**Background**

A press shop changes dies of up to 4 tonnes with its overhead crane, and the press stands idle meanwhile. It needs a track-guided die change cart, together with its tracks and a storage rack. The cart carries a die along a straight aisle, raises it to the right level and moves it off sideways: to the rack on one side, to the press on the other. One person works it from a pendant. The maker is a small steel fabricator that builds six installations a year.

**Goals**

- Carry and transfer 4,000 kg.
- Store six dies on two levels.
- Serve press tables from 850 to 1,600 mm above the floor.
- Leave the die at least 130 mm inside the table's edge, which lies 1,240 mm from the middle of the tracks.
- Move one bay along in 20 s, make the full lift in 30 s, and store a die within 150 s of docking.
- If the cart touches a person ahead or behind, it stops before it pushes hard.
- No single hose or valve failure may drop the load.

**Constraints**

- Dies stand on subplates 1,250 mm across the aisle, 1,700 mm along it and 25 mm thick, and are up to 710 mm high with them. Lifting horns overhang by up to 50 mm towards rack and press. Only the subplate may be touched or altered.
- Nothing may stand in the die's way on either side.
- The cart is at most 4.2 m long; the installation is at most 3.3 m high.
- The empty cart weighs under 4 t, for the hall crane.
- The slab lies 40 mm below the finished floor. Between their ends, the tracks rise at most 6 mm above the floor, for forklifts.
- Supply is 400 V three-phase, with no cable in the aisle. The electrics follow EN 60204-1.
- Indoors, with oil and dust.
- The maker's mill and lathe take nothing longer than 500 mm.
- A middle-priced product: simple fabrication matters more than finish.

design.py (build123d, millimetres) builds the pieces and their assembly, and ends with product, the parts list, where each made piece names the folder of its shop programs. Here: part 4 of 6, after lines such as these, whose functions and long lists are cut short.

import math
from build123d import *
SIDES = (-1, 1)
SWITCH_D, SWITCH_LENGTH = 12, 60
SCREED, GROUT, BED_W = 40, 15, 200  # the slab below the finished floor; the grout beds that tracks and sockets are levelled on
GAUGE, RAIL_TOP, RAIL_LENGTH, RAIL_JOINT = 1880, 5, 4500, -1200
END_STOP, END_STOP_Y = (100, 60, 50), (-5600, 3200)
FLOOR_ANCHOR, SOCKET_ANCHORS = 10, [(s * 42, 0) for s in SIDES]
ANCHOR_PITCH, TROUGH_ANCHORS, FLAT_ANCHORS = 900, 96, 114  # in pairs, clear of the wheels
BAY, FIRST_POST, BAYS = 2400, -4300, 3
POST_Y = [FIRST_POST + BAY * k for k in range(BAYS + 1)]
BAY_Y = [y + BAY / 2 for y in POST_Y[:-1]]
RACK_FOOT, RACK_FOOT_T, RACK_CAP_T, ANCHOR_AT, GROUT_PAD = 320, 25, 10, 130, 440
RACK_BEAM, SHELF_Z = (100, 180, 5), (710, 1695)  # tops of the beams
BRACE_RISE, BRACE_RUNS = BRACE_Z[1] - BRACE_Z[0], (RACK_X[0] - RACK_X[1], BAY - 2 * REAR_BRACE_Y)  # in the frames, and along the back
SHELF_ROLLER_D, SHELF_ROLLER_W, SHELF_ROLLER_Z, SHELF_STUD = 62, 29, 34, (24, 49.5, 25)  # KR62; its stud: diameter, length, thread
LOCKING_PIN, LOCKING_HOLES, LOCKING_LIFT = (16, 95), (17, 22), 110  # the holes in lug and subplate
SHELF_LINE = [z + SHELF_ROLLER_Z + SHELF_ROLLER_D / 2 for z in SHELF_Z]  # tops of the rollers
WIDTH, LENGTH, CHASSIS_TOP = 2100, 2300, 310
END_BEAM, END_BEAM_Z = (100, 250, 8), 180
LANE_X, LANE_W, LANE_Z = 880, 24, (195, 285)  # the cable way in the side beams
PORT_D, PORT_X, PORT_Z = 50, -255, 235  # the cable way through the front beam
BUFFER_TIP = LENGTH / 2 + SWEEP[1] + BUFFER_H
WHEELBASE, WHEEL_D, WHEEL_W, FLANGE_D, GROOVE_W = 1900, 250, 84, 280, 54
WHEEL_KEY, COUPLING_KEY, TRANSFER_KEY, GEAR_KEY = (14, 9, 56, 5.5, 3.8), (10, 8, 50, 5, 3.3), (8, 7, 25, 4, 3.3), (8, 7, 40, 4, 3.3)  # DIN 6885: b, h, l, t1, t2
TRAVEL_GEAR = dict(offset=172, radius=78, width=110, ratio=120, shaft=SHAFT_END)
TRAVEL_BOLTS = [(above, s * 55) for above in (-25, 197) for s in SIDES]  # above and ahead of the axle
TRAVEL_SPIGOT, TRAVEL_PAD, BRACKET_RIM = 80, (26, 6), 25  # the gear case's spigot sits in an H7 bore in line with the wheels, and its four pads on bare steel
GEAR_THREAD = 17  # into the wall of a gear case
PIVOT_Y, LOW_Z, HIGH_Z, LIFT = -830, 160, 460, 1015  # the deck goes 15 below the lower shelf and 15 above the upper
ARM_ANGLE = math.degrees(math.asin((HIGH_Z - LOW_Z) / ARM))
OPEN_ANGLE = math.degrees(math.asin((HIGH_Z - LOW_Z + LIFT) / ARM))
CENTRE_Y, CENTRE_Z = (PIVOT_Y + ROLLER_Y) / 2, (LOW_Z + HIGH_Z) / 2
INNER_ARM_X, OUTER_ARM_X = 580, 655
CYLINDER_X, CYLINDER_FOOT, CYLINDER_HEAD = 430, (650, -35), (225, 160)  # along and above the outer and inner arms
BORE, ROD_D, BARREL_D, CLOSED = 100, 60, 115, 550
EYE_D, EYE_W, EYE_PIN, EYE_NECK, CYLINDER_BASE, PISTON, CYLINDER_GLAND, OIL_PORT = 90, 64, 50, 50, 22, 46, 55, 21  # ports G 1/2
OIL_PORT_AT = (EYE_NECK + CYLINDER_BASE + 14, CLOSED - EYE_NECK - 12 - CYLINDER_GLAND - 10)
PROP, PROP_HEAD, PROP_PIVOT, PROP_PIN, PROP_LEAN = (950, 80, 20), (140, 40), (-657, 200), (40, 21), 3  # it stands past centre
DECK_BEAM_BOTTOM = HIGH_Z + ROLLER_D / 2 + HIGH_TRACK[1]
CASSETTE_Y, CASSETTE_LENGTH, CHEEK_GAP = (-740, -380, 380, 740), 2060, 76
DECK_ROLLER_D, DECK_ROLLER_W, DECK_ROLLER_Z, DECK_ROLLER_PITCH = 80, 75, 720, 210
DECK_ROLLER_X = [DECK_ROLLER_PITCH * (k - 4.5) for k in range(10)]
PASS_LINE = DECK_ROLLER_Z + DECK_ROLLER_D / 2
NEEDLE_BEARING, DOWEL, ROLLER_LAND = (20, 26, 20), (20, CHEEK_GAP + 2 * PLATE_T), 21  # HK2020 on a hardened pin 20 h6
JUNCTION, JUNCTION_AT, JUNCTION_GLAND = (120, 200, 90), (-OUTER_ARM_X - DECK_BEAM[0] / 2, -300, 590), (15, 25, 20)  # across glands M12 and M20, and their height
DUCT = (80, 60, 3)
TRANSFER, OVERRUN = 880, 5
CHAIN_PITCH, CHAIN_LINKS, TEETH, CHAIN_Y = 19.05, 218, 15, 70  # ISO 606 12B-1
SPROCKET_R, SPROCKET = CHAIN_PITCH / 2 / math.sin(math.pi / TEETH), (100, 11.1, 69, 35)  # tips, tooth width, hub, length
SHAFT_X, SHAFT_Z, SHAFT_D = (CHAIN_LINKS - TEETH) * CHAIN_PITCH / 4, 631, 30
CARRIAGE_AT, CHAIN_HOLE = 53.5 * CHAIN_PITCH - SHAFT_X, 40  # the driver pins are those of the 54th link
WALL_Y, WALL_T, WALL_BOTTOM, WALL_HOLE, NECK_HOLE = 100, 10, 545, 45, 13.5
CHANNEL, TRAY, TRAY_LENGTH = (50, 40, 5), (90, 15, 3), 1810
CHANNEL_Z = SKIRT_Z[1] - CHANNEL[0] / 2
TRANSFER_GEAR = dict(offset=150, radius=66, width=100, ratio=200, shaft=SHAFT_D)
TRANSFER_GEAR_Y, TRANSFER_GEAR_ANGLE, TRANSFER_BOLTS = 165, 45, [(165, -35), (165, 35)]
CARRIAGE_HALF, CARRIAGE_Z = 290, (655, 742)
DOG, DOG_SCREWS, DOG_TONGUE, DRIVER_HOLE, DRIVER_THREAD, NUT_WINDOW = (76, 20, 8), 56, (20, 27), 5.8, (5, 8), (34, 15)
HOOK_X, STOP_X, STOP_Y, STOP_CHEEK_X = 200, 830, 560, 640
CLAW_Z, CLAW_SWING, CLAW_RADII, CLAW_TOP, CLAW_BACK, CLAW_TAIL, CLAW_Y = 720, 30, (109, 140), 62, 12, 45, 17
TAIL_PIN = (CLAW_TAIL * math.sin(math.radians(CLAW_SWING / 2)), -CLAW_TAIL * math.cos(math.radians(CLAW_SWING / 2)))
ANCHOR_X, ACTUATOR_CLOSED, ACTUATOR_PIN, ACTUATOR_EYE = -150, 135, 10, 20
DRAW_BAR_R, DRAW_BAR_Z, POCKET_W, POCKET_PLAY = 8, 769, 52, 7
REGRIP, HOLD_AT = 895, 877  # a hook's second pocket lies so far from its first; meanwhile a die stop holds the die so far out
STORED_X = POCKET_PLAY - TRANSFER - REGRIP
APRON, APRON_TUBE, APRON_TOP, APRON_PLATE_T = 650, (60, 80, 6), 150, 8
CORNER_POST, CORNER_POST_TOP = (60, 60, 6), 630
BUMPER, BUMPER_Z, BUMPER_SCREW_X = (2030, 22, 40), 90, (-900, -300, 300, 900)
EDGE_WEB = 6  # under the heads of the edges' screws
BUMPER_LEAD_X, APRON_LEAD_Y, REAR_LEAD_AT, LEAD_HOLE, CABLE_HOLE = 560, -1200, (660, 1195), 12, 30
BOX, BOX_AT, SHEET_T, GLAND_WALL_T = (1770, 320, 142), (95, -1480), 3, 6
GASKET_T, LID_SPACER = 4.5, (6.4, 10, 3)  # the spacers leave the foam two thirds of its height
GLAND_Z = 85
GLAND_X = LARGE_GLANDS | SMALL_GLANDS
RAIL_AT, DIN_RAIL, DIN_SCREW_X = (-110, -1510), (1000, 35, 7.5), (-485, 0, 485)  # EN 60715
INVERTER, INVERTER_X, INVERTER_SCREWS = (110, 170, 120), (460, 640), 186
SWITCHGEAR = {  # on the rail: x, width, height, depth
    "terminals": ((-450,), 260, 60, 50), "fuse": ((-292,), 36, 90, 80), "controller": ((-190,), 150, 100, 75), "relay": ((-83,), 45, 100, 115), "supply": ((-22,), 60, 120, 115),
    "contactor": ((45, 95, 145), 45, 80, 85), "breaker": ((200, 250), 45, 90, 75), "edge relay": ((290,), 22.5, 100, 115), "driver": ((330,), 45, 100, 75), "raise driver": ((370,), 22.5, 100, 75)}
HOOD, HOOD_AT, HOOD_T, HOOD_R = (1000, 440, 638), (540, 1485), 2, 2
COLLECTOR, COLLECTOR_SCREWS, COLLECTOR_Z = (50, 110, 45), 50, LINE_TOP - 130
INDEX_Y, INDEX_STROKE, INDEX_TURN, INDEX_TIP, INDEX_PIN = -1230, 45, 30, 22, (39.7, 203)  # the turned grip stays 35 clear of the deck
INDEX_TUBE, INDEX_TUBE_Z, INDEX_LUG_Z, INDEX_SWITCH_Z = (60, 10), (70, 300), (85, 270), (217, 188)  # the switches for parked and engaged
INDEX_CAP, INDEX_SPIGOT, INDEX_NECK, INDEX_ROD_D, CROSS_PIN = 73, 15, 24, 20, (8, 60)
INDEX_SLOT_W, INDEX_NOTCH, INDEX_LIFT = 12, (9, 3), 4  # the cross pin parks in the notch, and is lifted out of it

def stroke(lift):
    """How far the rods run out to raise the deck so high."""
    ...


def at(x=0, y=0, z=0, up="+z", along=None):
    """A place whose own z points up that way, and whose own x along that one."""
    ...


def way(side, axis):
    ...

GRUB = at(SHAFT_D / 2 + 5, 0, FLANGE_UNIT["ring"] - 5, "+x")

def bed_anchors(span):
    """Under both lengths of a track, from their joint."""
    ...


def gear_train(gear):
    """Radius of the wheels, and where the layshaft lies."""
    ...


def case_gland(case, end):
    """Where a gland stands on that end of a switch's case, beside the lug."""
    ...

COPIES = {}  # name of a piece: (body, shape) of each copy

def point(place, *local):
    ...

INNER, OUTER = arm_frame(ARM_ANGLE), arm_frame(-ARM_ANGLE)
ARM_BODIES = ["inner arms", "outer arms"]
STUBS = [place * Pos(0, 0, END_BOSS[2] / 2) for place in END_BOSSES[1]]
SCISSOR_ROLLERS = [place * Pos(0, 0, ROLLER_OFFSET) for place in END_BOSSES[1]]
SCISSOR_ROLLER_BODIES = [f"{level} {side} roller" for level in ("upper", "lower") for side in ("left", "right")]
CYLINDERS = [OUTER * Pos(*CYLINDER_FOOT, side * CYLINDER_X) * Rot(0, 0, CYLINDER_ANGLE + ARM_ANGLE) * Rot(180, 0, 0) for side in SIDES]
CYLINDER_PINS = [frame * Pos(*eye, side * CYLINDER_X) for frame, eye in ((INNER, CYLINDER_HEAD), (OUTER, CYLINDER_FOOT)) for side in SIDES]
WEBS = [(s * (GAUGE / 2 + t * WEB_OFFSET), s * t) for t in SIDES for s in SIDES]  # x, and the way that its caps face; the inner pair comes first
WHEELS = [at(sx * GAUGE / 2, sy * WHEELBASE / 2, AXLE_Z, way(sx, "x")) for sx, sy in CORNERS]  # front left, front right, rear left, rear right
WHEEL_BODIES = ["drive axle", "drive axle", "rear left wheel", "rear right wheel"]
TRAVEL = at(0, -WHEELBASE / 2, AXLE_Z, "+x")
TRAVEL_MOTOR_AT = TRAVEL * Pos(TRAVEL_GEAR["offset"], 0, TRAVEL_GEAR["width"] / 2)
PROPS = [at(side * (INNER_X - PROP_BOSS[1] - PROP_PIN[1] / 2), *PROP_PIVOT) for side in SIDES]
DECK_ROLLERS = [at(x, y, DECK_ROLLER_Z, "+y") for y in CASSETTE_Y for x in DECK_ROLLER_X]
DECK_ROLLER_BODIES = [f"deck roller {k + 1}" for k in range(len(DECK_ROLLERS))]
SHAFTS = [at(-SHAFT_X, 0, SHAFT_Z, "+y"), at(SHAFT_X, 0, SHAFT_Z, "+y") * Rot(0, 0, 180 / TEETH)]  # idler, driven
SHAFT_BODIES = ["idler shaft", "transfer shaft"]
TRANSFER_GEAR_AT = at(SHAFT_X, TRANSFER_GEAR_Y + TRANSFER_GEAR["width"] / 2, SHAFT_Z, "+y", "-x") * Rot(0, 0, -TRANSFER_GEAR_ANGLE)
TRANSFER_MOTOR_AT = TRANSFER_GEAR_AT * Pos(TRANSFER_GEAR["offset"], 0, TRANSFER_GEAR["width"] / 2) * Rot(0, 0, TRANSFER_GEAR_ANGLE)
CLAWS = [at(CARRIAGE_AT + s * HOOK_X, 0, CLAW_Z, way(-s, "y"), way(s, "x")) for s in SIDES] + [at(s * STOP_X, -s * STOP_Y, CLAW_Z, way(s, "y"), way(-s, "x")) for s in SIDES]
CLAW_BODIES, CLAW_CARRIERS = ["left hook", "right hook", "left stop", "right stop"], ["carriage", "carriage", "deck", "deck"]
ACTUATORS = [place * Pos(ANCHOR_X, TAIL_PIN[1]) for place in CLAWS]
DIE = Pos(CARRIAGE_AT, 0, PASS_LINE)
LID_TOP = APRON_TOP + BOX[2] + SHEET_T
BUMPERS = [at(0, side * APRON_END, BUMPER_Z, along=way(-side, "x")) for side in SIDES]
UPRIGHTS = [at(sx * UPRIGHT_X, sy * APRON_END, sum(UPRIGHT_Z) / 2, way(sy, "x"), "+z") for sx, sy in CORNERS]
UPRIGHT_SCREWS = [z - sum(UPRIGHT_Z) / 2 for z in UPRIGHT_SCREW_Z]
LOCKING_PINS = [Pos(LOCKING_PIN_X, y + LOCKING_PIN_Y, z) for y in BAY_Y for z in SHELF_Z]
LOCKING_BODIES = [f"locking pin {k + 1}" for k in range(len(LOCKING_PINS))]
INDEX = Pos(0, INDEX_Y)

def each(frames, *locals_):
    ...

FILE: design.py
EDGE_SEATS = each(BUMPERS, *[at(x, -EDGE_WEB, 0, "-y") for x in BUMPER_SCREW_X]) + each(UPRIGHTS, *[at(x, -EDGE_WEB, 0, "-y") for x in UPRIGHT_SCREWS])
HOOD_WALLS = [at(*HOOD_AT, APRON_TOP, along=way(s, "x")) for s in SIDES]
LID_BAR_TOP = BOX[2] - LID_SPACER[2]


# Materials and bought parts
S235, S355, S690, C45, CRMO, BRONZE, ACETAL = "mild steel S235", "structural steel S355", "structural steel S690", "steel C45", "alloy steel 42CrMo4", "phosphor bronze", "acetal (POM)"
TURQUOISE, PALE_BLUE, ORANGE, ZINC, STEEL, BLACKED = "#19b4dc paint", "#8fd0ee paint", "#f08c1e paint", "zinc steel", "steel", "blackened steel"
MADE = {
    (S235, TURQUOISE): ["Rail trough", "End stop", "Limit cam", "Rack foot", "Rack post", "Rear post", "Guard post", "Rack cap", "Rack tie", "Brace", "Rear brace", "Brace packer", "Line pole", "Line arm", "Rack beam", "Beam plate", "Shelf stop",
                        "Deck plate", "Die guide", "Box floor", "Box front", "Gland wall", "Box end", "Lid bar", "End bar", "Box lid", "Hood wall", "Hood top", "Hood tab", "Sprocket shield"],
    (S355, TURQUOISE): ["Side web", "Wheel boss", "Side cap", "Diaphragm", "End plate", "Front beam", "Rear beam", "Cross tie", "Rest post", "Rest pad", "Chassis lug", "Track bracket",
                        "Travel bracket", "Prop boss", "Prop block", "Service prop", "Bearer", "Apron beam", "Left post", "Right post", "Mast", "Tow arm", "Rail sweep", "Shaft flange", "Drive tube",
                        "Scissor arm", "End boss", "Centre boss", "Centre socket", "Centre tube", "Inner tie", "Head lug", "Foot tube", "Outer tie", "Foot lug",
                        "Deck beam", "Deck cross beam", "End skirt", "Side skirt", "Deck lug", "Guard hanger", "Deck tab", "Docking bar", "Cassette cheek", "Cassette foot", "Cassette bridge",
                        "Transfer wall", "Guide channel", "Cable tray", "Transfer bracket", "Stop cheek", "Carriage cheek", "Claw bridge", "Claw", "Claw hub", "Index lug", "Index guide", "Index cap",
                        "Switch tab", "Photocell tab", "Cable duct", "Chain guard", "Jack block", "Shelf track", "Guide lug", "Pin lug", "Rack skirt", "Prop seat", "Cable tab"],
    (S690, TURQUOISE): ["Lower track", "Upper track"],  # the scissor rollers would dent S355
    (S355, STEEL): ["Guide rail", "Flat track"],
    (S235, ZINC): ["Front plate", "Rear plate", "Guard bar", "Keeper plate", "Cylinder keeper", "Carriage stop"],
    (C45, TURQUOISE): ["Index socket", "Open cap", "Blind cap"],
    (C45, BLACKED): ["Wheel spacer", "Coupling hub", "Deck roller", "Idler shaft", "Transfer shaft", "Chain dog"],
    (C45, ZINC): ["Index rod"],
    (CRMO, STEEL): ["Guide wheel", "Plain wheel", "Drive axle", "Idler axle", "Roller stub", "Scissor roller", "Pivot pin", "Cylinder pin", "Centre pin", "Index pin"],
    (BRONZE, "bronze"): ["Pivot bush", "Centre bush"],
    (ACETAL, "white plastic"): ["Slide block", "Actuator spacer"],
    ("spring steel", STEEL): ["Index spring"],
}
SHARED_FOLDERS = {"Deck tab": "bridge", "Cassette bridge": "bridge", "Claw bridge": "bridge", "Photocell tab": "switch_tab"}
SCREWS = {
    "ISO4017 M20x65": ["Rack anchor"], "ISO4017 M10x20": ["Trough anchor"], "ISO10642 M10x45": ["Track anchor"], "ISO10642 M10x40": ["Socket anchor"],
    "ISO4017 M16x30": ["Prop bolt, thread lock"], "ISO4017 M12x25": ["Beam bolt"], "ISO4017 M12x30": ["Brace bolt", "Cap bolt, thread lock", "Travel gear bolt, thread lock"], "ISO4017 M12x40": ["Guard bolt, thread lock"],
    "ISO4017 M12x45": ["Centre pin bolt, thread lock"], "ISO4017 M10x25": ["Sweep bolt", "Keeper bolt, thread lock", "Transfer gear bolt, thread lock"], "ISO4017 M10x65": ["Jack bolt"],
    "ISO4762 M12x35": ["Coupling screw, thread lock", "Disc pack screw, thread lock"], "ISO4762 M10x30": ["Carriage stop screw, thread lock"], "ISO4762 M8x25": ["Slide screw, thread lock"],
    "ISO4762 M8x20": ["Cylinder keeper screw, thread lock", "Collector screw", "Cassette screw", "Power unit screw, thread lock"],
    "ISO4762 M8x16": ["Hanger screw", "Box screw", "Hood screw"], "ISO4762 M6x12": ["Junction screw", "Encoder screw", "Edge screw", "Switch case screw"], "ISO4762 M6x10": ["Bonding screw"], "ISO4762 M5x8": ["Inverter screw"],
    "ISO4762 M6x25": ["Clip screw, thread lock"], "ISO10642 M10x35": ["Docking screw"], "ISO10642 M6x16": ["Apron screw", "Deck screw"], "ISO10642 M6x20": ["Dog screw, thread lock"],
    "ISO7380 M6x12": ["Trip edge screw", "Shield screw"], "ISO7380 M6x16": ["Lid screw"], "ISO7380 M5x6": ["Rail screw", "Earth screw"], "ISO7380 M5x10": ["Energy chain screw, thread lock"],
    "ISO4026 M10x35": ["Index stud, thread lock"], "ISO4026 M8x12": ["Coupling set screw, thread lock"], "ISO4026 M6x16": ["Sprocket set screw, thread lock"], "ISO4026 M6x5": ["Flange bearing set screw"],
    "ISO7040 M5": ["Driver nut"], "ISO7089 M12": ["Flange bearing washer"], "ISO7040 M12": ["Flange bearing nut"], "ISO4032 M10": ["Jack nut"], "ISO4035 M12x1": ["Switch nut", "Photocell nut"],
    "ISO4035 M24x1.5": ["Shelf roller nut", "Guide roller nut"],
}


def thread(d, pitch, start, end, male=True):
    ends = [[0, 0, z] if isinstance(z, (int, float)) else list(z) for z in (start, end)]
    return {"male": male, "d": d, "pitch": pitch, "from": ends[0], "to": ends[1]}


def unit(sold_as, **parts):
    """A bought unit: each part (underscores for spaces) with its finish, material, grams and threads."""
    return {name.replace("_", " "): {"bought": sold_as, "finish": finish, "material": material, "grams": grams} | ({"threads": threads} if threads else {})
            for name, (finish, material, grams, *threads) in parts.items()}


def gear_threads(gear, bolts, d, pitch, pad=0):
    return [thread(d, pitch, (u, v, -gear["width"] / 2 - pad), (u, v, GEAR_THREAD - gear["width"] / 2), False) for u, v in bolts]


def bought():
    iron, alloy, nylon, black, grey = "cast iron", "aluminium 6063-T6", "PA6", "black plastic", "light grey plastic"
    switch, port = (ZINC, "stainless steel 303", 30, thread(SWITCH_D, 1, 0, -SWITCH_LENGTH)), thread(OIL_PORT, 1.814, 0, -11)
    oil_ports = [thread(OIL_PORT, 1.814, (x, BARREL_D / 2 + 10, 0), (x, BARREL_D / 2 - 3, 0), False) for x in OIL_PORT_AT]
    units = [
        unit("grout pad 440 x 440 x 40 with two sleeve anchors M20",  # it is poured on site, and the sleeves go on into the slab
             Grout_pad=("#c8c4c8 paint", "concrete", 17000, *[thread(20, 2.5, (s * ANCHOR_AT, s * ANCHOR_AT, 0), (s * ANCHOR_AT, s * ANCHOR_AT, -SCREED), False) for s in SIDES])),
        *[unit(f"grout bed {length} x 200 x 15 with {len(anchors)} sleeve anchors M10, for the {name.lower()}",  # poured and drawn like the pads
               **{f"{name}_bed": ("#e4e2d8 paint", "concrete", round(6.6 * length), *[thread(FLOOR_ANCHOR, 1.5, (x, y, 0), (x, y, -GROUT), False) for x, y in anchors])})
          for name, length, anchors in (("Trough", 2 * RAIL_LENGTH, bed_anchors(TROUGH_ANCHORS)), ("Track", 2 * RAIL_LENGTH, bed_anchors(FLAT_ANCHORS)), ("Socket", BED_W, SOCKET_ANCHORS))],
        *[unit("cam follower KR62 PP, 62 x 29, stud M24 x 1.5", **{name: (BLACKED, "bearing steel 100Cr6", 790, thread(SHELF_STUD[0], 1.5, SHELF_STUD[2] - SHELF_STUD[1], -SHELF_STUD[1]))}) for name in ("Shelf_roller", "Guide_roller")],
        unit("push-in plug for a hole of 16", Hole_plug=("white plastic", "LDPE", 2)), unit("round reflector 50, self-adhesive", Post_reflector=("#e0202a plastic", "PC", 12)),
        unit("locking pin 16 x 95 with ring and retaining chain", Locking_pin=(ZINC, C45, 210)),
        unit("large washer ISO 7093 for M16", Prop_washer=(ZINC, S235, 41)),
        unit("carriage bolt M12 x 45, DIN 603, class 8.8", Flange_bearing_bolt=(ZINC, C45, 65, thread(12, 1.75, -15, -45))),
        unit("ribbed tube plug 60 x 60", Post_plug=("white plastic", "LDPE", 22)), unit("ribbed tube plug 60 x 80", Beam_plug=(black, "LDPE", 28)),
        *[unit("ribbed tube plug 50 x 50", **{name: (black, "LDPE", 15)}) for name in ("Pole_plug", "Arm_plug")],
        unit("polyurethane buffer 50 x 50 with stud M10", Travel_buffer=("black rubber", "TPU", 130, thread(10, 1.5, 0, -10))),
        *[unit("inductive proximity switch M12 x 1, range 6, 24 V PNP", **{f"{use}_switch": switch}) for use in ("Overtravel", "Lift", "Transfer", "Index")],
        unit("photoelectric sensor M12 x 1 with background suppression, range 200, 24 V PNP", Photocell=switch),
        *[unit(f"laser photoelectric sensor M12 x 1 with background suppression, set to {reach}, 24 V PNP", **{f"{use}_photocell": switch}) for use, reach in (("Docking", 220), ("Pin", 300))],
        unit("parallel key DIN6885 A 14 x 9 x 56", Wheel_key=(STEEL, C45, 52)), unit("parallel key DIN6885 A 10 x 8 x 50", Coupling_key=(STEEL, C45, 30)),
        unit("parallel key DIN6885 A 8 x 7 x 25", Sprocket_key=(STEEL, C45, 10)), unit("parallel key DIN6885 A 8 x 7 x 40", Gear_key=(STEEL, C45, 17)),
        unit("sealed spherical roller bearing BS2-2208-2RS, 40 x 80 x 28, greased for life", Wheel_bearing_inner_ring=(STEEL, "bearing steel 100Cr6", 310), Wheel_bearing_outer_ring=(STEEL, "bearing steel 100Cr6", 260)),
        unit("flexible disc pack for a coupling, four bushes for M12 on a circle of 92, 630 N m, 1 degree", Disc_pack=(STEEL, "stainless steel 304", 380)),
        unit("gearmotor: parallel-shaft reducer 120:1, 580 N m, face-mounted on a spigot of 80, three-phase induction motor IEC 80 0.75 kW 400 V 1.9 A, spring brake 8 N m, encoder 1024 ppr",
             Travel_gear_case=(PALE_BLUE, iron, 19000, *gear_threads(TRAVEL_GEAR, TRAVEL_BOLTS, 12, 1.75, TRAVEL_PAD[1])), Travel_gear_output=(STEEL, CRMO, 6500), Travel_layshaft=(STEEL, CRMO, 4500),
             Travel_motor_stator=(PALE_BLUE, alloy, 11500), Travel_motor_rotor=(STEEL, C45, 5500), Travel_brake=(BLACKED, C45, 3100), Travel_motor_cowl=(PALE_BLUE, "steel DC01", 700), Travel_encoder=(black, alloy, 300)),
        unit("gearmotor: parallel-shaft reducer 200:1 with slip clutch, 240 N m, three-phase induction motor IEC 71 0.37 kW 400 V 1.1 A, spring brake 4 N m, encoder 1024 ppr",
             Transfer_gear_case=(PALE_BLUE, iron, 11000, *gear_threads(TRANSFER_GEAR, TRANSFER_BOLTS, 10, 1.5)), Transfer_gear_output=(STEEL, CRMO, 2800), Transfer_layshaft=(STEEL, CRMO, 2700),
             Transfer_motor_stator=(PALE_BLUE, alloy, 4800), Transfer_motor_rotor=(STEEL, C45, 2200), Transfer_brake=(BLACKED, C45, 1100), Transfer_motor_cowl=(PALE_BLUE, "steel DC01", 450), Transfer_encoder=(black, alloy, 300)),
        unit("wrapped bronze bush 50 x 55 x 40, PTFE-lined", Roller_bush=("bronze", BRONZE, 140)), unit("dry-running polymer bush 20 x 23 x 20, bore E10", Claw_bush=("dark grey plastic", "PA6-GF30", 3)),
        unit("shaft circlip DIN 471 50 x 2", Roller_circlip=(BLACKED, "spring steel", 10)), unit("hardened thrust washer LS 5070, 50 x 70 x 4", Roller_washer=(STEEL, "bearing steel 100Cr6", 58)),
        unit("wrapped bronze bush 50 x 55 x 60 with grease pockets", Eye_bush=("bronze", BRONZE, 210)),
        unit("steel spacer sleeve 8.4 x 13 x 14", Slide_sleeve=(ZINC, S235, 8)), unit("small washer ISO 7092 for M8", Slide_washer=(ZINC, S235, 1.5)),
        *[unit("grease nipple DIN 71412 A M10 x 1", **{name: (ZINC, C45, 6, thread(10, 1, 0, -5.5))}) for name in ("Grease_nipple", "Centre_nipple", "Cylinder_nipple")],
        unit("hydraulic cylinder 100/60 x 315, 200 bar, eyes 55 H7, ports G 1/2", Cylinder_barrel=("black paint", S355, 19000, *oil_ports), Cylinder_rod=("chrome", C45, 13000)),
        unit("solenoid seat valve G 1/2 with hose-burst valve and poppet switch, free flow into the cylinder, 350 bar, 24 V 20 W", Seat_valve=(ZINC, C45, 750, port)), unit("breather plug G 1/2", Breather=("brass", "brass C360", 55, port)),
        unit("hydraulic power unit 13 L/min 170 bar, tank 25 L, check valve, one proportional valve 24 V for raising and one for lowering, three-phase induction motor IEC 112M 4 kW 400 V 8.2 A",
             Oil_tank=("dark grey paint", S235, 32000), Motor_pump=(PALE_BLUE, iron, 43000)),
        unit("drawn cup needle bearing HK2020 2RS, 20 x 26 x 20", Needle_bearing=(STEEL, "bearing steel 100Cr6", 24)),
        *[unit("hardened and ground pin 20 h6 x 110, 60 HRC, with two circlip grooves", **{name: (STEEL, "bearing steel 100Cr6", 270)}) for name in ("Roller_pin", "Claw_pin")],
        *[unit("shaft circlip DIN 471 20 x 1.2", **{name: (BLACKED, "spring steel", 2)}) for name in ("Roller_pin_circlip", "Claw_pin_circlip")],
        *[unit(f"hardened dowel pin {d} m6 x {length}, steel, ISO 8734", **{name: (STEEL, "bearing steel 100Cr6", round(d * d * length / 162))})
          for name, (d, length) in dict(Tail_pin=(ACTUATOR_PIN, 45), Anchor_pin=(ACTUATOR_PIN, DOWEL[1]), Index_cross_pin=CROSS_PIN).items()],
        unit("sprocket 12B-1, 15 teeth, bore 30 with keyway", Sprocket=(BLACKED, C45, 1000, thread(6, 1, (SPROCKET[2] / 2, 0, SPROCKET[3] / 2), (SHAFT_D / 2 + TRANSFER_KEY[4], 0, SPROCKET[3] / 2), False))),
        unit("roller chain 12B-1, 218 links, one with extended pins threaded M5",
             Roller_chain=(BLACKED, C45, 4800), Driver_pin=(BLACKED, C45, 3, thread(DRIVER_THREAD[0], 0.8, 0, -DRIVER_THREAD[1]))),
        unit("energy chain 15 x 16, bend radius 28, 1050 long, with end brackets",
             Energy_chain=(black, "PA6-GF30", 150), Energy_chain_bracket=(black, "PA6-GF30", 3)),
        unit("oval flanged bearing unit UCFL206", Flange_bearing_housing=("dark green paint", iron, 740),
             Flange_bearing_inner_ring=(STEEL, "bearing steel 100Cr6", 160, thread(6, 1, GRUB.position, GRUB.position - (5, 0, 0), False))),
        unit("linear actuator 24 V 2.5 A, 750 N, stroke 30, self-locking, with settable end switches and their signals", Actuator_case=(black, alloy, 620), Actuator_rod=(STEEL, "stainless steel 304", 130)),
        unit("safety trip edge 2060 long, 24 V, 8.2 kOhm", End_trip_edge=(TURQUOISE, alloy, 1500)), unit("safety trip edge 2260 long, 24 V, 8.2 kOhm", Side_trip_edge=(TURQUOISE, alloy, 1650)),
        unit("safety bumper edge 2030 long, 70 deep, 24 V, 8.2 kOhm", Bumper_carrier=("aluminium", alloy, 2400), Bumper_rubber=("black rubber", "rubber EPDM", 1900)),
        unit("safety edge 590 long, 70 deep, 24 V, 8.2 kOhm", Upright_carrier=("aluminium", alloy, 550), Upright_rubber=("black rubber", "rubber EPDM", 550)),
        unit("junction box IP65 with four cable glands M20 and sixteen M12, terminals and 24 V I/O module with a separate supply for its outputs", Junction_box=(grey, "PC", 1400)),
        unit("P-clip 18 mm, band 15 wide, rubber-lined steel, M6", Cable_clip=(ZINC, "steel DC01", 12.4), Cable_clip_liner=("black rubber", "rubber EPDM", 2.5)),
        unit("steel spacer sleeve 6.4 x 10 x 15", Clip_sleeve=(ZINC, S235, 5)),
        unit("draw-wire encoder 1250 mm, 24 V, 4-20 mA", Height_encoder=("aluminium", alloy, 800)), unit("draw-wire end fitting M6", Wire_eye=(STEEL, "stainless steel 303", 10, thread(6, 1, 0, -8))),
        unit("spade grip with stud M10", Index_grip=("#e0202a plastic", "PA6-GF30", 170, thread(10, 1.5, 0, -18))),
        *[unit("cable gland M20 x 1.5, IP68", **{name: (grey, nylon, 12, thread(20, 1.5, 0, -9))}) for name in ("Cable_gland", "Mast_gland")], unit("cable gland M12 x 1.5, IP68", Sensor_gland=(grey, nylon, 4, thread(12, 1.5, 0, -9))),
        *[unit(f"open grommet for a hole of {hole} in a wall of {wall}", **{name: ("black rubber", "rubber EPDM", round(hole * (wall + 6) / 160, 1))}) for name, (hole, wall) in dict(
            Grommet=(LEAD_HOLE, CORNER_POST[2]), Mast_grommet=(CABLE_HOLE, CORNER_POST[2]), Plate_grommet=(CABLE_HOLE, APRON_PLATE_T), Tray_grommet=(CABLE_HOLE, TRAY[2]), Port_grommet=(PORT_D, END_BEAM[2])).items()],
        unit("rubber edge trim for plate 12, cut to length", Lane_trim=("black rubber", "rubber EPDM", 8)), unit("rubber edge trim for sheet 2, cut to length", Grip_trim=("black rubber", "rubber EPDM", 6)),
        unit("self-adhesive EPDM foam gasket tape 18 x 4.5", Lid_gasket=("black rubber", "foam", 45)), unit("steel spacer ring 6.4 x 10 x 3", Lid_spacer=(ZINC, S235, 1)),
        unit("mounting rail EN 60715 35 x 7.5, 1000 long", Mounting_rail=(ZINC, "galvanised steel DX51D", 330)),
        unit("terminal block strip, 42 ways, 32 A", Terminal_strip=(grey, nylon, 600)), unit("programmable controller 24 V, 24 inputs, 16 outputs, 2 analogue channels, fieldbus", Controller=("dark grey plastic", "PC-ABS V0", 600)),
        unit("two-channel safety relay 24 V for stop buttons and safety edges", Safety_relay=("#f5c814 plastic", "PC-ABS V0", 350)), unit("power supply 400 V to 24 V 20 A", Power_supply=("aluminium", alloy, 1200)),
        unit("two-channel safety relay 24 V for safety edges of 8.2 kOhm, contacts 6 A", Trip_edge_relay=("#f5c814 plastic", "PC-ABS V0", 200)),
        unit("valve driver 24 V, one proportional and two switched outputs of 2 A, isolated inputs", Valve_driver=("dark grey plastic", "PC-ABS V0", 200)),
        unit("valve driver 24 V, one proportional output of 2 A, isolated input", Raise_driver=("dark grey plastic", "PC-ABS V0", 130)),
        unit("contactor 4-pole 25 A with mirror contact, coil 24 V", Contactor=(grey, nylon, 550)), unit("circuit breaker 3-pole 400 V 16 A, the main fuse", Main_breaker=(grey, nylon, 350)),
        unit("motor circuit breaker 3-pole 6.3 to 10 A with thermal overload", Pump_breaker=(grey, nylon, 350)), unit("electronic fuse 24 V, four channels of 2 to 10 A", Control_fuse=(grey, nylon, 180)),
        unit("frequency inverter 400 V 0.75 kW 2.4 A with safe torque off and brake output", Travel_inverter=("dark grey plastic", "PC-ABS V0", 1500)),
        unit("frequency inverter 400 V 0.55 kW 1.7 A with safe torque off and brake output", Transfer_inverter=("dark grey plastic", "PC-ABS V0", 1500)),
        unit("ring terminal M5 for the earth wire", Earth_tag=("brass", "copper", 0.8)), unit("ring terminal M6 for the earth wire", Bonding_tag=("brass", "copper", 0.8)),
        unit("main switch 3-pole 400 V 32 A, lockable, in a case IP65 with earth terminal and two glands M20", Isolator_handle=("#e0202a plastic", nylon, 60), Isolator=(grey, "PC", 480)),
        unit("emergency stop button in a case IP65 with gland M12, two break contacts, 24 V", Emergency_stop_button=("#e0202a plastic", nylon, 45), Emergency_stop_case=("#f5c814 plastic", "PC", 150)),
        unit("control pendant 24 V with emergency stop, key switch and four buttons", Pendant_case=("#f5c814 plastic", "PP", 750), Pendant_stop_button=("#e0202a plastic", nylon, 30),
             Pendant_key_switch=("#e0202a plastic", nylon, 30), Pendant_black_button=(black, nylon, 15), Pendant_white_button=("white plastic", nylon, 15)),
        unit("enclosed conductor line, 4 poles, 400 V 40 A, 8.2 m, with mains feed, hangers and current collector",  # the trolley floats on its terminal box; they are drawn as one
             Conductor_rail=(grey, "PVC", 12500, *[thread(8, 1.25, (0, y, 0), (0, y, -15), False) for y in POST_Y]),
             Current_collector=(black, nylon, 650, *[thread(8, 1.25, (0, s * COLLECTOR_SCREWS / 2, 0), (0, s * COLLECTOR_SCREWS / 2, 15), False) for s in SIDES])),
    ]
    die = unit("press die set on its subplate, 3.4 t", Die_subplate=("#e6e6ea paint", S355, 415000), Die_lower_shoe=(ORANGE, iron, 1250000), Die_horn=(ORANGE, S355, 17000), Die_pillar=(STEEL, C45, 12000),
               Die_block=("#5a3c50 paint", "tool steel O1", 560000), Die_punch=("#c8c8dc paint", "tool steel O1", 400000), Die_upper_shoe=(ORANGE, iron, 600000), Die_clamping_bar=(STEEL, C45, 50000))
    return {name: entry for parts in units for name, entry in parts.items()} | {name: entry | {"prop": True} for name, entry in die.items()}


def pieces():
    made = {name: {"folder": SHARED_FOLDERS.get(name, name.lower().replace(" ", "_")), "material": material, "finish": finish} for (material, finish), names in MADE.items() for name in names}
    return made | {name: {"bought": size} for size, names in SCREWS.items() for name in names} | bought()


def tolerances():
    """The needle cups' seats are N7, and the holes for the h6 pins stay tight on them."""
    seat = DECK_ROLLER_W / 2 - NEEDLE_BEARING[2] / 2
    bores = lambda band, points: {"features": [{"at": list(place), "size": band} for place in points]}
    pins = {"Cassette cheek": [(x, 0, 0) for x in DECK_ROLLER_X], "Stop cheek": [(0, 0, 0)], "Carriage cheek": [(s * HOOK_X, 0, CLAW_Z) for s in SIDES]}
    return {"Deck roller": bores([-0.008, 0.013], [(0, 0, s * seat) for s in SIDES])} | {name: bores([0, 0.01], points) for name, points in pins.items()}


# Copies by name
def copies(*names):
    return [f"{name}-{k + 1}" for name in names for k in range(len(COPIES[name]))]


def share(name, k, shares):
    """One of so many equal shares of a piece's copies."""
    every = copies(name)
    return every[k * len(every) // shares:(k + 1) * len(every) // shares]


def entry(copy):
    name, number = copy.rsplit("-", 1)
    return COPIES[name][int(number) - 1]


def bodies():
    members = {}
    for copy in copies(*COPIES):
        members.setdefault(entry(copy)[0], []).append(copy)
    return members


def joined(how, seams):
    """Joins of each piece with those copies of its partners, on its own body, that it reaches."""
    boxes = {copy: entry(copy)[1].bounding_box(optimal=False) for name, partners in seams.items() for copy in copies(name, *partners)}

    def reach(a, b):
        overlap = sorted(min(p, q) - max(r, s) for p, q, r, s in zip(a.max, b.max, a.min, b.min))
        return overlap[0] > -0.1 and overlap[1] > 0.5

    return [[a, b, how] for name, partners in seams.items() for a in copies(name) for b in copies(*partners)
            if (b not in copies(name) or a < b) and entry(a)[0] == entry(b)[0] and reach(boxes[a], boxes[b])]


WELDS = {
    "Guide rail": ["Guide rail"], "Flat track": ["Flat track"], "End stop": ["Guide rail", "Flat track"], "Limit cam": ["Flat track"], "Guard post": ["Rack foot", "Rack cap"],
    "Rack post": ["Rack foot", "Rack cap", "Rack tie"], "Rear post": ["Rack foot", "Rack cap", "Rack tie"], "Line pole": ["Rack cap", "Line arm"], "Rack beam": ["Beam plate", "Shelf track"], "Shelf track": ["Shelf stop", "Guide lug", "Pin lug"],
    "Side web": ["Wheel boss", "Side cap", "Diaphragm", "End plate", "Front beam", "Rear beam", "Cross tie", "Track bracket", "Prop boss", "Prop block"], "End plate": ["Side cap", "Switch tab"],
    "Front beam": ["Rest post", "Chassis lug", "Travel bracket", "Index lug"], "Rear beam": ["Rest post"], "Rest pad": ["Rest post"], "Lower track": ["Cross tie", "Rear beam", "Track bracket"],
    "Bearer": ["Front beam", "Rear beam", "End plate", "Apron beam"], "Apron beam": ["Left post", "Right post"], "Mast": ["Bearer", "Tow arm"], "Index guide": ["Index lug", "Index cap"], "Drive tube": ["Shaft flange"],
    "Scissor arm": ["End boss", "Centre boss", "Centre socket", "Centre tube", "Inner tie", "Foot tube", "Outer tie", "Cable tab"], "Head lug": ["Centre tube"], "Foot lug": ["Foot tube"],
    "Deck beam": ["Deck cross beam", "End skirt", "Deck lug", "Upper track", "Guard hanger", "Transfer wall", "Cable tray", "Cable duct", "Transfer bracket", "Stop cheek", "Prop seat"],
    "End skirt": ["Side skirt", "Rack skirt", "Deck cross beam", "Deck tab"], "Side skirt": ["Transfer wall", "Stop cheek", "Prop seat"], "Rack skirt": ["Transfer wall", "Stop cheek", "Prop seat"],
    "Transfer wall": ["Guide channel", "Chain guard", "Jack block"], "Photocell tab": ["Transfer wall", "Side skirt", "Rack skirt", "Stop cheek"],
    "Cassette cheek": ["Cassette foot", "Cassette bridge"], "Die guide": ["Deck plate"], "Claw bridge": ["Carriage cheek", "Stop cheek"], "Claw": ["Claw hub"],
    "Box floor": ["Box front", "Gland wall", "Box end"], "Box front": ["Box end", "Lid bar"], "Gland wall": ["Box end", "Lid bar"], "End bar": ["Box end", "Lid bar"],
    "Hood wall": ["Hood wall", "Hood top", "Hood tab"],
}
RAIL_WELD = ("Guide rail", "Rail trough")
PRESS_FITS = {
    "End boss": ["Pivot bush", "Roller stub"], "Centre boss": ["Centre bush"], "Scissor roller": ["Roller bush"], "Deck roller": ["Needle bearing"], "Claw hub": ["Claw bush"],
    "Wheel bearing inner ring": ["Drive axle", "Idler axle"], "Eye bush": ["Cylinder rod", "Cylinder barrel"],
    "Roller pin": ["Cassette cheek"], "Claw pin": ["Carriage cheek", "Stop cheek"], "Anchor pin": ["Carriage cheek", "Stop cheek"], "Tail pin": ["Claw"], "Index cross pin": ["Index rod"],
    "Post plug": ["Left post", "Right post"], "Beam plug": ["Apron beam"], "Pole plug": ["Line pole"], "Arm plug": ["Line arm"],
}
SNAPS = {
    "Grommet": ["Apron beam", "Left post", "Right post"], "Mast grommet": ["Mast"], "Plate grommet": ["Front plate", "Rear plate"], "Tray grommet": ["Cable tray"], "Port grommet": ["Front beam"],
    "Lane trim": ["End plate"], "Grip trim": ["Hood wall"], "Roller circlip": ["Roller stub"], "Roller pin circlip": ["Roller pin"], "Claw pin circlip": ["Claw pin"], "Hole plug": ["Rack post"],
    "Mounting rail": ["Terminal strip", "Control fuse", "Controller", "Safety relay", "Power supply", "Contactor", "Main breaker", "Pump breaker", "Trip edge relay", "Valve driver", "Raise driver"],
}


# Motion
X, Y, Z = [1, 0, 0], [0, 1, 0], [0, 0, 1]
TRAVEL_RANGE = [END_STOP_Y[0] + BUFFER_TIP, END_STOP_Y[1] - BUFFER_TIP]
LIFT_RANGE, SHELF_LIFTS = [0, stroke(LIFT)], [stroke(z - PASS_LINE) for z in SHELF_LINE]
TRANSFER_RANGE = [side * (TRANSFER + OVERRUN) - CARRIAGE_AT for side in SIDES]
CLAW_STROKE = 2 * TAIL_PIN[0]
HOOKS_DOWN, STOPS_DOWN = ({f"{name} rod": -CLAW_STROKE for name in names} for names in (CLAW_BODIES[:2], CLAW_BODIES[2:]))
CARRIAGE_OUT, CARRIAGE_REGRIP, DIE_HALF_OUT, DIE_STORED = (x - CARRIAGE_AT for x in (-TRANSFER, REGRIP - HOLD_AT, POCKET_PLAY - TRANSFER, STORED_X))


def heading(place, local=Z):
    return [round(b - a, 6) + 0.0 for a, b in zip(point(place), point(place, *local))]


def hinge(moves, on, place, **more):
    return {"name": moves, "type": "hinge", "on": on, "moves": moves, "at": point(place), "axis": heading(place)} | more


def slide(name, moves, on, place, axis, limits, **more):
    return {"name": name, "type": "slide", "on": on, "moves": moves, "at": point(place), "axis": axis, "range": limits} | more

def joints():
    swing = OPEN_ANGLE - ARM_ANGLE
    across = lambda y, z: at(0, y, z, "+x")
    listed = [
        slide("travel", "chassis", "floor", Pos(-GAUGE / 2, 0, RAIL_TOP), Y, TRAVEL_RANGE, lifts_off=True),
        hinge("drive axle", "chassis", TRAVEL), *[hinge(body, "chassis", place) for body, place in zip(WHEEL_BODIES[2:], WHEELS[2:])],
        hinge("travel layshaft", "chassis", TRAVEL * Pos(gear_train(TRAVEL_GEAR)[1], 0)), hinge("travel rotor", "chassis", TRAVEL_MOTOR_AT),
        hinge("inner arms", "chassis", across(PIVOT_Y, LOW_Z), range=[0, swing]), hinge("outer arms", "inner arms", across(CENTRE_Y, CENTRE_Z), range=[-2 * swing, 0]),
        hinge("deck", "outer arms", across(PIVOT_Y, HIGH_Z), range=[0, swing]),
        *[hinge(body, ARM_BODIES[k // 2], place) for k, (body, place) in enumerate(zip(SCISSOR_ROLLER_BODIES, SCISSOR_ROLLERS))],
        hinge("barrels", "outer arms", OUTER * Pos(*CYLINDER_FOOT)), slide("lift", "rods", "barrels", CYLINDERS[0] * Pos(CLOSED / 2), heading(CYLINDERS[0], X), LIFT_RANGE),
        *[hinge(body, "deck", place) for body, place in zip(DECK_ROLLER_BODIES + SHAFT_BODIES, DECK_ROLLERS + SHAFTS)],
        hinge("transfer layshaft", "deck", TRANSFER_GEAR_AT * Pos(gear_train(TRANSFER_GEAR)[1], 0)), hinge("transfer rotor", "deck", TRANSFER_MOTOR_AT),
        slide("transfer", "carriage", "deck", Pos(CARRIAGE_AT, 0, CHANNEL_Z), X, TRANSFER_RANGE, after={"travel": BAY_Y[1]} | HOOKS_DOWN),
        slide("die", "die", "deck", DIE, X, [DIE_STORED, 0], lifts_off=True, comes_out=True, after={"travel": BAY_Y[1], "lift": SHELF_LIFTS[0], LOCKING_BODIES[2]: LOCKING_LIFT} | HOOKS_DOWN | STOPS_DOWN),
        *[hinge(body, "chassis", place * Rot(0, 90, 0), range=[0, 90 + PROP_LEAN], after={"lift": LIFT_RANGE[1]}) for body, place in zip(("left prop", "right prop"), PROPS)],
        {"name": "index", "type": "turn-slide", "on": "chassis", "moves": "index pin", "at": point(INDEX, 0, 0, INDEX_TUBE_Z[1]), "axis": Z,
         "range": {"turn": [0, INDEX_TURN], "slide": [-INDEX_STROKE, INDEX_LIFT]}, "after": {"index.slide": INDEX_LIFT, "index.turn": INDEX_TURN, "travel": BAY_Y[1]}},
        *[slide(body, body, "floor", place, Z, [0, LOCKING_LIFT], comes_out=True) for body, place in zip(LOCKING_BODIES, LOCKING_PINS)],
    ]
    for name, carrier, claw, actuator in zip(CLAW_BODIES, CLAW_CARRIERS, CLAWS, ACTUATORS):
        listed += [hinge(name, carrier, claw, range=[-CLAW_SWING, 0]), hinge(f"{name} actuator", carrier, actuator),
                   slide(f"{name} rod", f"{name} rod", f"{name} actuator", actuator * Pos(ACTUATOR_CLOSED / 2), heading(actuator, X), [-CLAW_STROKE, 0])]
    return listed


def loops():
    tracks = [{"type": "slot", "between": [frame, body], "at": point(place), "axis": X, "along": Y} for frame, body, place in zip(("deck", "chassis"), SCISSOR_ROLLER_BODIES[::2], SCISSOR_ROLLERS[::2])]
    return tracks + [{"between": ["rods", "inner arms"], "at": point(CYLINDER_PINS[0]), "axis": X}] + [
        {"between": [f"{name} rod", name], "at": point(claw, *TAIL_PIN), "axis": Y} for name, claw in zip(CLAW_BODIES, CLAWS)]


def couples():
    listed = [{"follows": body, "drive": "travel", "between": pair, "friction": True}
              for body, pair in (("drive axle", ["Plain wheel-1", "Flat track-2"]), ("rear left wheel", ["Guide wheel-2", "Guide rail-2"]), ("rear right wheel", ["Plain wheel-2", "Flat track-2"]))]
    listed += [{"follows": "transfer shaft", "drive": "transfer", "ratio": 360 / (TEETH * CHAIN_PITCH), "between": ["Sprocket-3", "Driver pin-1"], "belt": "Roller chain-1"}]
    listed += [{"follows": "idler shaft", "drive": "transfer shaft", "ratio": 1, "between": [f"Sprocket-{k}", f"Sprocket-{k + 2}"], "belt": f"Roller chain-{k}"} for k in (1, 2)]
    last = 10  # the ratio of each gear unit's output stage
    for name, shaft, gear in (("Travel", "drive axle", TRAVEL_GEAR), ("Transfer", "transfer shaft", TRANSFER_GEAR)):
        listed += [{"follows": f"{name.lower()} layshaft", "drive": shaft, "ratio": -last, "between": [f"{name} layshaft-1", f"{name} gear output-1"], "unit": True},
                   {"follows": f"{name.lower()} rotor", "drive": f"{name.lower()} layshaft", "ratio": -gear["ratio"] / last, "between": [f"{name} motor rotor-1", f"{name} layshaft-1"], "unit": True}]
    return listed


# Order of assembly
def put(what, toward=None, travel=0):
    """A step for copies, or for all copies of a piece; toward is the way that they come from."""
    listed = what if isinstance(what, list) else [what] if what[0] == "@" or what[-1].isdigit() else copies(what)
    return [{"put": listed} | ({"from": heading(at(up=toward)) if isinstance(toward, str) else toward, "travel": travel} if toward else {})]


def fit(what, travel, local=Z):
    """Steps for copies that each come from a direction of their own: a screw from its head."""
    ways = {}
    for copy in put(what)[0]["put"]:
        ways.setdefault(tuple(heading(entry(copy)[1].location, local)), []).append(copy)
    return [step for toward, listed in ways.items() for step in put(listed, list(toward), travel)]


def singly(what, travel, local=Z):
    return [step for copy in put(what)[0]["put"] for step in fit(copy, travel, local)]


def route(what, *moves):
    """A step whose way in has corners; the moves go from its place outward."""
    return [put(what)[0] | {"path": [list(move) for move in moves]}]


def from_above(what, travel):
    """Copies that are let down beside their places, and go in along their own axes."""
    return [step for copy in put(what)[0]["put"] for step in route(copy, heading(entry(copy)[1].location, (0, 0, travel)), (0, 0, 400))]


def pair(what, axis, travel):
    """Copies that alternate between the two sides, each from its own side."""
    listed = put(what)[0]["put"]
    return put(listed[0::2], "-" + axis, travel) + put(listed[1::2], "+" + axis, travel)


def group(name, steps, toward=None, travel=0):
    return [{"group": name, "steps": steps}] + put("@" + name, toward, travel)


def unit_of(name):
    """All copies of the bought unit that this piece belongs to."""
    listed = bought()
    return copies(*[other for other in listed if listed[other]["bought"] == listed[name]["bought"]])


DOWN = [0, 0, -1]
FOOTINGS = ("Trough bed", "Track bed", "Socket bed", "Grout pad")


def shelf_steps(k):
    part = lambda name: share(name, k, BAYS * len(SHELF_Z))
    track, other = part("Shelf track")
    steps = put(track) + put(part("Rack beam"), "-z", 30) + put(other, "+z", 30) + pair(part("Beam plate"), "y", 30) + put(part("Shelf stop"), "+z", 30) + fit(part("Guide lug") + part("Pin lug"), 30, Y)
    return steps + fit(part("Shelf roller"), 55) + fit(part("Shelf roller nut"), 20) + put(part("Guide roller nut"), "-x", 60) + fit(part("Guide roller"), 55)


def site_steps():
    steps, feet, caps, anchors = [], copies("Rack foot"), copies("Rack cap"), copies("Rack anchor")
    for k in range(2):
        steps += group(f"rail {k + 1}", put(share("Rail trough", k, 2)) + put(share("Guide rail", k, 2), "+z", 60), *(("+z", 60) if k else ()))
        steps += put(share("Flat track", k, 2), "+z", 40)
    steps += put(copies("End stop", "Index socket"), "+z", 80) + put("Limit cam", "+z", 80) + [{"put": copies(*FOOTINGS), "in_place": "poured"}]
    steps += fit(copies("Trough anchor", "Track anchor", "Socket anchor"), 60)
    for k in range(len(POST_Y)):  # each frame is pushed up to the shelves before it, and the rack is anchored only when it is bolted together
        part = lambda name: share(name, k, len(POST_Y))
        frame = put(part("Rack post")) + put(part("Rack tie"), "-x", 30) + put(part("Rear post"), "-x", 30) + put(feet[2 * k:2 * k + 2], "-z", 30) + put(caps[2 * k:2 * k + 2], "+z", 30)
        steps += group(f"rack frame {k + 1}", frame + put(part("Line pole"), "+z", 30) + put(part("Line arm"), "+x", 30))[:1] + route(f"@rack frame {k + 1}", (0, 30, 0), (0, 0, 200))
        for n in range(k * len(SHELF_Z), min(k + 1, BAYS) * len(SHELF_Z)):
            steps += group(f"shelf {n + 1}", shelf_steps(n), "+y", 50)
    steps += fit(copies("Pole plug", "Arm plug", "Hole plug", "Post reflector"), 20) + fit("Beam bolt", 35) + fit("Brace packer", 20)
    for k, side in enumerate(SIDES):
        steps += route(copies("Brace")[k::2], (0, -150, 0), (-side * 1.15 * BRACE_RUNS[0], 0, 1.15 * BRACE_RISE)) + put(copies("Rear brace")[k::2], "-x", 50)
    steps += fit("Brace bolt", 35) + put("Locking pin", "+z", LOCKING_LIFT)
    return steps + group("guard post", put("Guard post") + put(feet[-1], "-z", 30) + put(caps[-1], "+z", 30), "+z", 200) + fit(anchors, 80)


def chassis_steps():
    web = lambda k: group(f"web {k + 1}", put(share("Side web", k, 4)) + fit(share("Wheel boss", k, 4), 20, DOWN), way(WEBS[k][0], "x"), 30)
    steps = put("Cross tie") + web(0) + web(1) + put("Diaphragm", "+z", 250) + web(2) + web(3)
    steps += put(share("End plate", 0, 2), "-y", 30) + put(share("End plate", 1, 2), "+y", 30) + put("Side cap", "+z", 30) + put("Front beam", "-y", 120) + put("Rear beam", "+y", 120)
    steps += put(copies("Rest post", "Chassis lug", "Lower track", "Travel bracket", "Prop block"), "+z", 300) + put(copies("Rest pad", "Track bracket"), "+z", 300) + fit("Prop boss", 30)
    steps += fit("Bearer", 30, Y) + fit("Apron beam", 30, Y) + put(copies("Left post", "Right post", "Mast"), "+z", 30) + put("Tow arm", "+z", 30)
    return steps + pair("Switch tab", "y", 20) + put("Index lug", "-y", 30) + put("Index guide", "+z", 250) + put("Index cap", "+z", 30)


def running_gear_steps():
    steps = put(copies("Guide wheel", "Plain wheel"), "-z", 260)
    bearing = lambda k: share("Wheel bearing outer ring", k, 8) + share("Wheel bearing inner ring", k, 8)
    for k, axle in enumerate(copies("Drive axle", "Idler axle")):  # each bearing is pressed on by its inner ring; the caps slide over them afterwards
        steps += group(f"axle {k + 1}", put(axle) + fit(share("Wheel key", k, 4), 20, X) + fit(bearing(2 * k), 40), heading(WHEELS[k]), 290)
        steps += fit(share("Wheel spacer", k, 4), 148 if k < 2 else 55) + fit(bearing(2 * k + 1), 128 if k < 2 else 40)
    steps += fit("Open cap", 128) + fit("Blind cap", 45)
    hub = lambda k: fit(share("Coupling key", k, 4), 15, X) + fit(share("Coupling hub", k, 4), 68) + fit(share("Coupling set screw, thread lock", k, 4), 20)
    steps += fit("Cap bolt, thread lock", 30) + hub(0) + hub(1) + group("travel drive", put(unit_of("Travel gear case")) + hub(3))[:1] + route("@travel drive", (90, 0, 0), (0, 0, 400))
    steps += fit("Travel gear bolt, thread lock", 35) + hub(2)
    for k in range(2):
        shaft = put(share("Drive tube", k, 2)) + fit(copies("Shaft flange")[k::2], 30, DOWN) + fit(copies("Disc pack")[k::2], 20, DOWN)
        steps += group(f"drive shaft {k + 1}", shaft + fit([screw for n in (k, k + 2) for screw in share("Disc pack screw, thread lock", n, 4)], 40), "-z", 150)
    for screw in copies("Coupling screw, thread lock"):
        place = entry(screw)[1].location
        steps += route(screw, heading(place, (0, 0, 66)), (0, math.copysign(25, place.position.Y + WHEELBASE / 2), 0), (0, 0, -100))
    return steps + put("Service prop-1", "+x", 50) + put("Service prop-2", "-x", 50) + fit("Prop washer", 20) + fit("Prop bolt, thread lock", 40)


def clip_steps(k):
    half = lambda name: share(name, k, 2)
    return fit(half("Cable clip") + half("Cable clip liner"), 30) + fit(half("Clip sleeve"), 25) + fit(half("Clip screw, thread lock"), 35)


def scissor_frame(k, centre, *tubes):
    half = lambda name: share(name, k, 2)
    front, rear = share("End boss", k, 4), share("End boss", k + 2, 4)
    left, right = (put(arm) + fit(sleeve, 110) for arm, sleeve in zip(half("Scissor arm"), copies(centre)))  # welded on both faces, and dressed flush on the one
    lugs = fit("Foot lug", 40, [-1, 0, 0]) if k else singly("Head lug", 2 * INNER_ARM_X)
    steps = left + put(copies(*tubes), "+x", 70) + lugs + group(f"right arm {k + 1}", right, "+x", 70) + fit(front + rear, 80, DOWN) + (fit("Cable tab", 30, Y) if k else [])
    steps += fit(half("Pivot bush"), 50) + (fit("Centre bush", 65) if k else []) + fit(half("Roller stub"), 95)
    for n in (2 * k, 2 * k + 1):
        steps += group(SCISSOR_ROLLER_BODIES[n], put(share("Scissor roller", n, 4)) + fit(share("Roller bush", n, 4), 50), heading(STUBS[n]), 65)
    return steps + fit(half("Roller washer"), 15) + fit(half("Roller circlip"), 12)


def scissor_steps():
    steps = scissor_frame(1, "Centre boss", "Foot tube", "Outer tie")
    steps += group("inner frame", scissor_frame(0, "Centre socket", "Centre tube", "Inner tie"))[:1] + route("@inner frame", heading(INNER, (400, 0, 0)), (0, 0, 600))
    steps += fit("Centre pin", 185) + fit("Centre pin bolt, thread lock", 50) + fit("Centre nipple", 10)
    for k in range(2):
        cylinder = put(share("Cylinder barrel", k, 2) + share("Cylinder rod", k, 2)) + fit(copies("Eye bush")[k::2], 70) + fit(share("Seat valve", k, 2) + share("Breather", k, 2), 20)
        steps += group(f"cylinder {k + 1}", cylinder, "+z", 400)
        steps[-1]["turn"] = {"at": point(CYLINDERS[k]), "axis": X, "angle": -15}
        steps += singly(copies("Cylinder pin")[k::2], 140)
    return steps + fit("Cylinder keeper", 6, X) + from_above("Cylinder keeper screw, thread lock", 40) + fit("Cylinder nipple", 10) + clip_steps(0)


def pivot_steps(k):
    half = lambda name: share(name, k, 2)
    return fit(half("Pivot pin"), 165) + fit(half("Keeper plate"), 15, X) + fit(half("Keeper bolt, thread lock"), 30) + fit(half("Grease nipple"), 10) + fit(half("Guard bar"), 110, X if k else Z) + fit(half("Guard bolt, thread lock"), 45)


def claw_steps(k):
    """A claw with its actuator, between two cheeks."""
    part = lambda name: share(name, k, 4)
    claw = put(part("Claw hub")) + fit(part("Claw")[0], 40, DOWN) + fit(part("Claw")[1], 40) + fit(part("Claw bush"), 25)
    claw += put(part("Actuator case") + part("Actuator rod"), "-z", 40) + fit(part("Tail pin"), 50)
    way_in = route("@" + CLAW_BODIES[k], (0, 0, -52), *([heading(CLAWS[k], (-45, 0, 0))] if k > 1 else []), (0, 0, -200))
    return group(CLAW_BODIES[k], claw)[:1] + way_in + put(part("Actuator spacer"), "+z", 80) + fit(part("Claw pin") + part("Anchor pin"), 115) + fit(part("Claw pin circlip"), 8)


def carriage_steps():
    steps = put("Carriage cheek-1") + put(share("Claw bridge", 0, 2), "+y", 20) + put("Carriage cheek-2", "+y", 20)
    steps += put("Energy chain bracket", "-z", 20) + fit(share("Energy chain screw, thread lock", 1, 2), 15) + claw_steps(0) + claw_steps(1)
    return steps + fit(copies("Slide block", "Chain dog"), 20) + fit("Slide sleeve", 50) + fit("Slide washer", 35) + fit("Slide screw, thread lock", 60) + fit("Dog screw, thread lock", 25)


def deck_steps():
    steps = put("Deck beam-1") + put("Deck cross beam", "+x", 30) + put("Deck beam-2", "+x", 30) + pair("Prop seat", "x", 30) + pair("End skirt", "y", 30) + pair(copies("Rack skirt", "Side skirt"), "x", 30)
    steps += put(copies("Deck lug", "Upper track", "Guard hanger", "Transfer bracket", "Cable duct"), "-z", 200) + put(copies("Deck tab", "Transfer wall", "Cable tray", "Stop cheek"), "+z", 220)
    steps += put(copies("Guide channel") + share("Claw bridge", 1, 2), "+z", 60) + put("Chain guard", "-z", 100) + pair("Jack block", "y", 20)
    steps += put("Photocell tab", "+z", 60) + fit(copies("Tray grommet", "Energy chain"), 120) + fit(share("Energy chain screw, thread lock", 0, 2), 15) + claw_steps(2) + claw_steps(3)
    for bolt in copies("Flange bearing bolt"):
        steps += route(bolt, heading(entry(bolt)[1].location, (0, 0, WALL_Y + 20)), (0, 0, 190))
    for sprocket, side in zip(copies("Sprocket"), 2 * SIDES):
        steps += route(sprocket, (0, -side * CHAIN_Y, 0), (0, 0, 170))
    for k, shaft in enumerate(copies("Idler shaft", "Transfer shaft")):
        steps += group(SHAFT_BODIES[k], put(shaft) + fit(share("Sprocket key", k, 2), 15, X), way(SIDES[k], "y"), 290)
    steps += fit("Sprocket set screw, thread lock", 20) + fit(copies("Flange bearing housing", "Flange bearing inner ring"), 160) + singly("Flange bearing washer", 25) + singly("Flange bearing nut", 25)
    steps += singly("Flange bearing set screw", 10)
    steps += fit("Gear key", 15, X) + put(unit_of("Transfer gear case"), "+y", 110) + fit("Transfer gear bolt, thread lock", 30)
    steps += group("carriage", carriage_steps(), "+x", WIDTH / 2 + CARRIAGE_HALF + 60) + fit("Carriage stop", 40) + fit("Carriage stop screw, thread lock", 35)
    steps += fit("Transfer switch", 65, DOWN) + fit(share("Switch nut", 2, 4), 15) + [{"put": copies("Roller chain", "Driver pin"), "in_place": "threaded"}] + singly("Driver nut", 15)
    steps += fit(copies("Photocell")[:-1], 35, DOWN) + from_above("Photocell-5", -50) + fit("Photocell nut", 25)
    steps += fit(copies("Docking photocell", "Pin photocell"), 20, DOWN) + fit(share("Switch nut", 3, 4), 55)
    for k in range(2):
        steps += group(f"jack {k + 1}", put(share("Jack bolt", k, 2)) + fit(share("Jack nut", k, 2), 55, DOWN), "+x", 45)
    steps += put("Sprocket shield", "+z", 200) + singly("Shield screw", 15) + fit("Bonding tag-2", 10) + fit("Bonding screw-2", 15)
    steps += put(copies("End trip edge", "Side trip edge"), "-z", 40) + fit("Trip edge screw", 15) + fit("Junction box", 20) + fit(copies("Junction screw", "Wire eye"), 15)
    return steps + fit("Docking bar", 20, X) + fit("Docking screw", 40) + clip_steps(1)


def roller_bed_steps():
    steps = []
    for k in range(len(CASSETTE_Y)):
        part = lambda name: share(name, k, len(CASSETTE_Y))
        front, rear = part("Cassette cheek")
        cassette = put(front) + put(part("Cassette bridge"), "+y", 20) + put(rear, "+y", 20) + put(part("Cassette foot"), "-z", 20)
        cassette += group(f"rollers {k + 1}", put(part("Deck roller")) + fit(part("Needle bearing"), 25), "+z", 70) + fit(part("Roller pin"), 115) + fit(part("Roller pin circlip"), 8)
        steps += group(f"cassette {k + 1}", cassette, "+z", 130)
    steps += fit("Cassette screw", 25)
    for k in range(2):
        steps += group(f"deck plate {k + 1}", put(share("Deck plate", k, 2)) + put(share("Die guide", k, 2), "+z", 20), "+z", 50)
    return steps + fit("Deck screw", 20)


def box_steps():
    steps = put("Box floor") + pair("Box end", "x", 20) + put("Box front", "-y", 20) + put("Gland wall", "+y", 20) + put("Lid bar", "+z", 25) + put("End bar", "+z", 25)
    steps += fit(copies("Cable gland", "Sensor gland"), 15) + put(copies("Mounting rail", "Travel inverter", "Transfer inverter", "Earth tag"), "+z", 150) + fit(copies("Rail screw", "Inverter screw", "Earth screw"), 15)
    return steps + put(copies(*SNAPS["Mounting rail"]), "+z", 150)


def outfit_steps():
    steps = fit("Rail sweep", 20, DOWN) + fit(copies("Sweep bolt", "Travel buffer"), 30) + fit("Overtravel switch", 45, DOWN) + fit(share("Switch nut", 0, 6), 30) + fit(copies("Post plug", "Beam plug", "Grommet"), 20)
    steps += put("Front plate", "+z", 600) + route("Rear plate", (0, 0, 600), (100, 0, 0)) + put("Height encoder", "+z", 400) + fit(copies("Apron screw", "Encoder screw"), 20)
    steps += fit(copies("Plate grommet", "Mast grommet", "Mast gland", "Port grommet", "Lane trim", "Bonding tag")[:-1], 20) + fit("Bonding screw-1", 15)
    steps += fit(unit_of("Isolator"), 30) + fit(unit_of("Emergency stop case"), 30) + fit("Switch case screw", 15)
    steps += put("Index spring", "-z", 230) + group("index pin", put("Index pin") + fit("Index stud, thread lock", 25), "-z", 290) + put("Index rod", "+z", 100) + fit("Index cross pin", 40) + fit("Index grip", 25)
    steps += fit("Index switch", 65, DOWN) + fit(share("Switch nut", 2, 6), 55)
    steps += fit("Bumper carrier", 20, [0, -1, 0]) + fit("Upright carrier", 20, [0, -1, 0]) + fit("Edge screw", 30) + fit("Bumper rubber", 20, [0, -1, 0]) + fit("Upright rubber", 20, [0, -1, 0])
    steps += group("control box", box_steps(), "+z", 200) + fit("Box screw", 20) + put("Lid gasket", "+z", 20) + put("Lid spacer", "+z", 20) + put("Box lid", "+z", 20) + fit("Lid screw", 20)
    steps += put(unit_of("Pendant case"), "+z", 30) + put(unit_of("Oil tank"), "+z", 100) + fit("Power unit screw, thread lock", 25)
    hood = put("Hood wall-1") + put("Hood wall-2", "-y", 20) + put("Hood top", "+z", 20) + put("Hood tab", "-z", 20) + fit("Grip trim", 10)
    return steps + group("hood", hood, "+z", 400) + fit("Hood screw", 20)


def order():
    cart = chassis_steps() + running_gear_steps() + outfit_steps() + group("scissor", scissor_steps(), "+z", 400) + pivot_steps(0) + fit("Lift switch", 30, DOWN) + fit(share("Switch nut", 1, 6), 45)
    cart += group("deck", deck_steps(), "+z", 400) + pivot_steps(1) + roller_bed_steps()
    line = put(unit_of("Conductor rail"), "+x", 100) + fit("Hanger screw", 65) + fit("Collector screw", 25)
    return site_steps() + group("cart", cart, "+z", 300) + line + put(unit_of("Die subplate"), "+z", 100)


# They are tied every 300 mm to the piece that they run along; the ties are left out
BEND = 4  # radius of a bend, in diameters
GLAND_Y, GLAND_AT_Z = BOX_AT[1] + BOX[1] / 2, APRON_TOP + GLAND_Z
FRONT_LANE, REAR_LANE, BOX_LANES, DUCT_LANE = -1197, 1195, (-1620, -1376), DECK_BEAM_BOTTOM - DUCT[1] + 10
LID_LANE = LID_TOP + 7


def run(body, d, *corners):
    """Points of a cable that is tied to one body, with its corners rounded."""
    corners = [Vector(point(Pos(*corner) if isinstance(corner, tuple) else corner)) for corner in corners]
    legs = [(b - a).normalized() for a, b in zip(corners, corners[1:])]
    stations = [(corners[0], legs[0])]
    for corner, before, after in zip(corners[1:], legs, legs[1:]):
        setback = max(BEND * d * math.tan(math.radians(before.get_angle(after)) / 2), 2 * d)
        stations += [(corner - before * setback, before), (corner + after * setback, after)]
    stations.append((corners[-1], legs[-1]))
    kept = [now for now, last in zip(stations, [None] + stations) if last is None or (now[0] - last[0]).dot(now[1]) > 2]
    return [[body, [round(c, 1) for c in place], [round(c, 4) for c in toward]] for place, toward in kept]


def cable(d, finish="black rubber", **runs):
    """A cable that passes from body to body (underscores for spaces), free between them."""
    return {"d": d, "finish": finish, "through": [station for body, corners in runs.items() for station in run(body.replace("_", " "), d, *corners)]}


def terminal(kind, k=0, side=1, shift=0):
    """The corners from a terminal on one side of a device to the wiring lane in front of it."""
    xs, _, height, depth = (INVERTER_X, *INVERTER) if kind == "inverter" else SWITCHGEAR[kind]
    x, z = xs[k] + shift, APRON_TOP + GLAND_WALL_T + 0.55 * depth
    return [(x, RAIL_AT[1] + side * height / 2, z), (x, BOX_LANES[side > 0], z)]


def from_box(gland, start):
    """From a terminal out through a gland."""
    x = GLAND_X[gland]
    return [*start, (x, BOX_LANES[1], GLAND_AT_Z), (x, FRONT_LANE, GLAND_AT_Z)]


def side_beam(z, shift=0):
    return [(LANE_X + shift, FRONT_LANE, z), (LANE_X + shift, REAR_LANE, z)]


def over_lid(gland):
    return [(GLAND_X[gland], FRONT_LANE, LID_LANE + 8), (GLAND_X[gland], GLAND_Y - 40, LID_LANE + 8)]


def gland_mouth(place, case, end):
    return tuple((place * case_gland(case, end) * Pos(0, 0, JUNCTION_GLAND[2])).position)
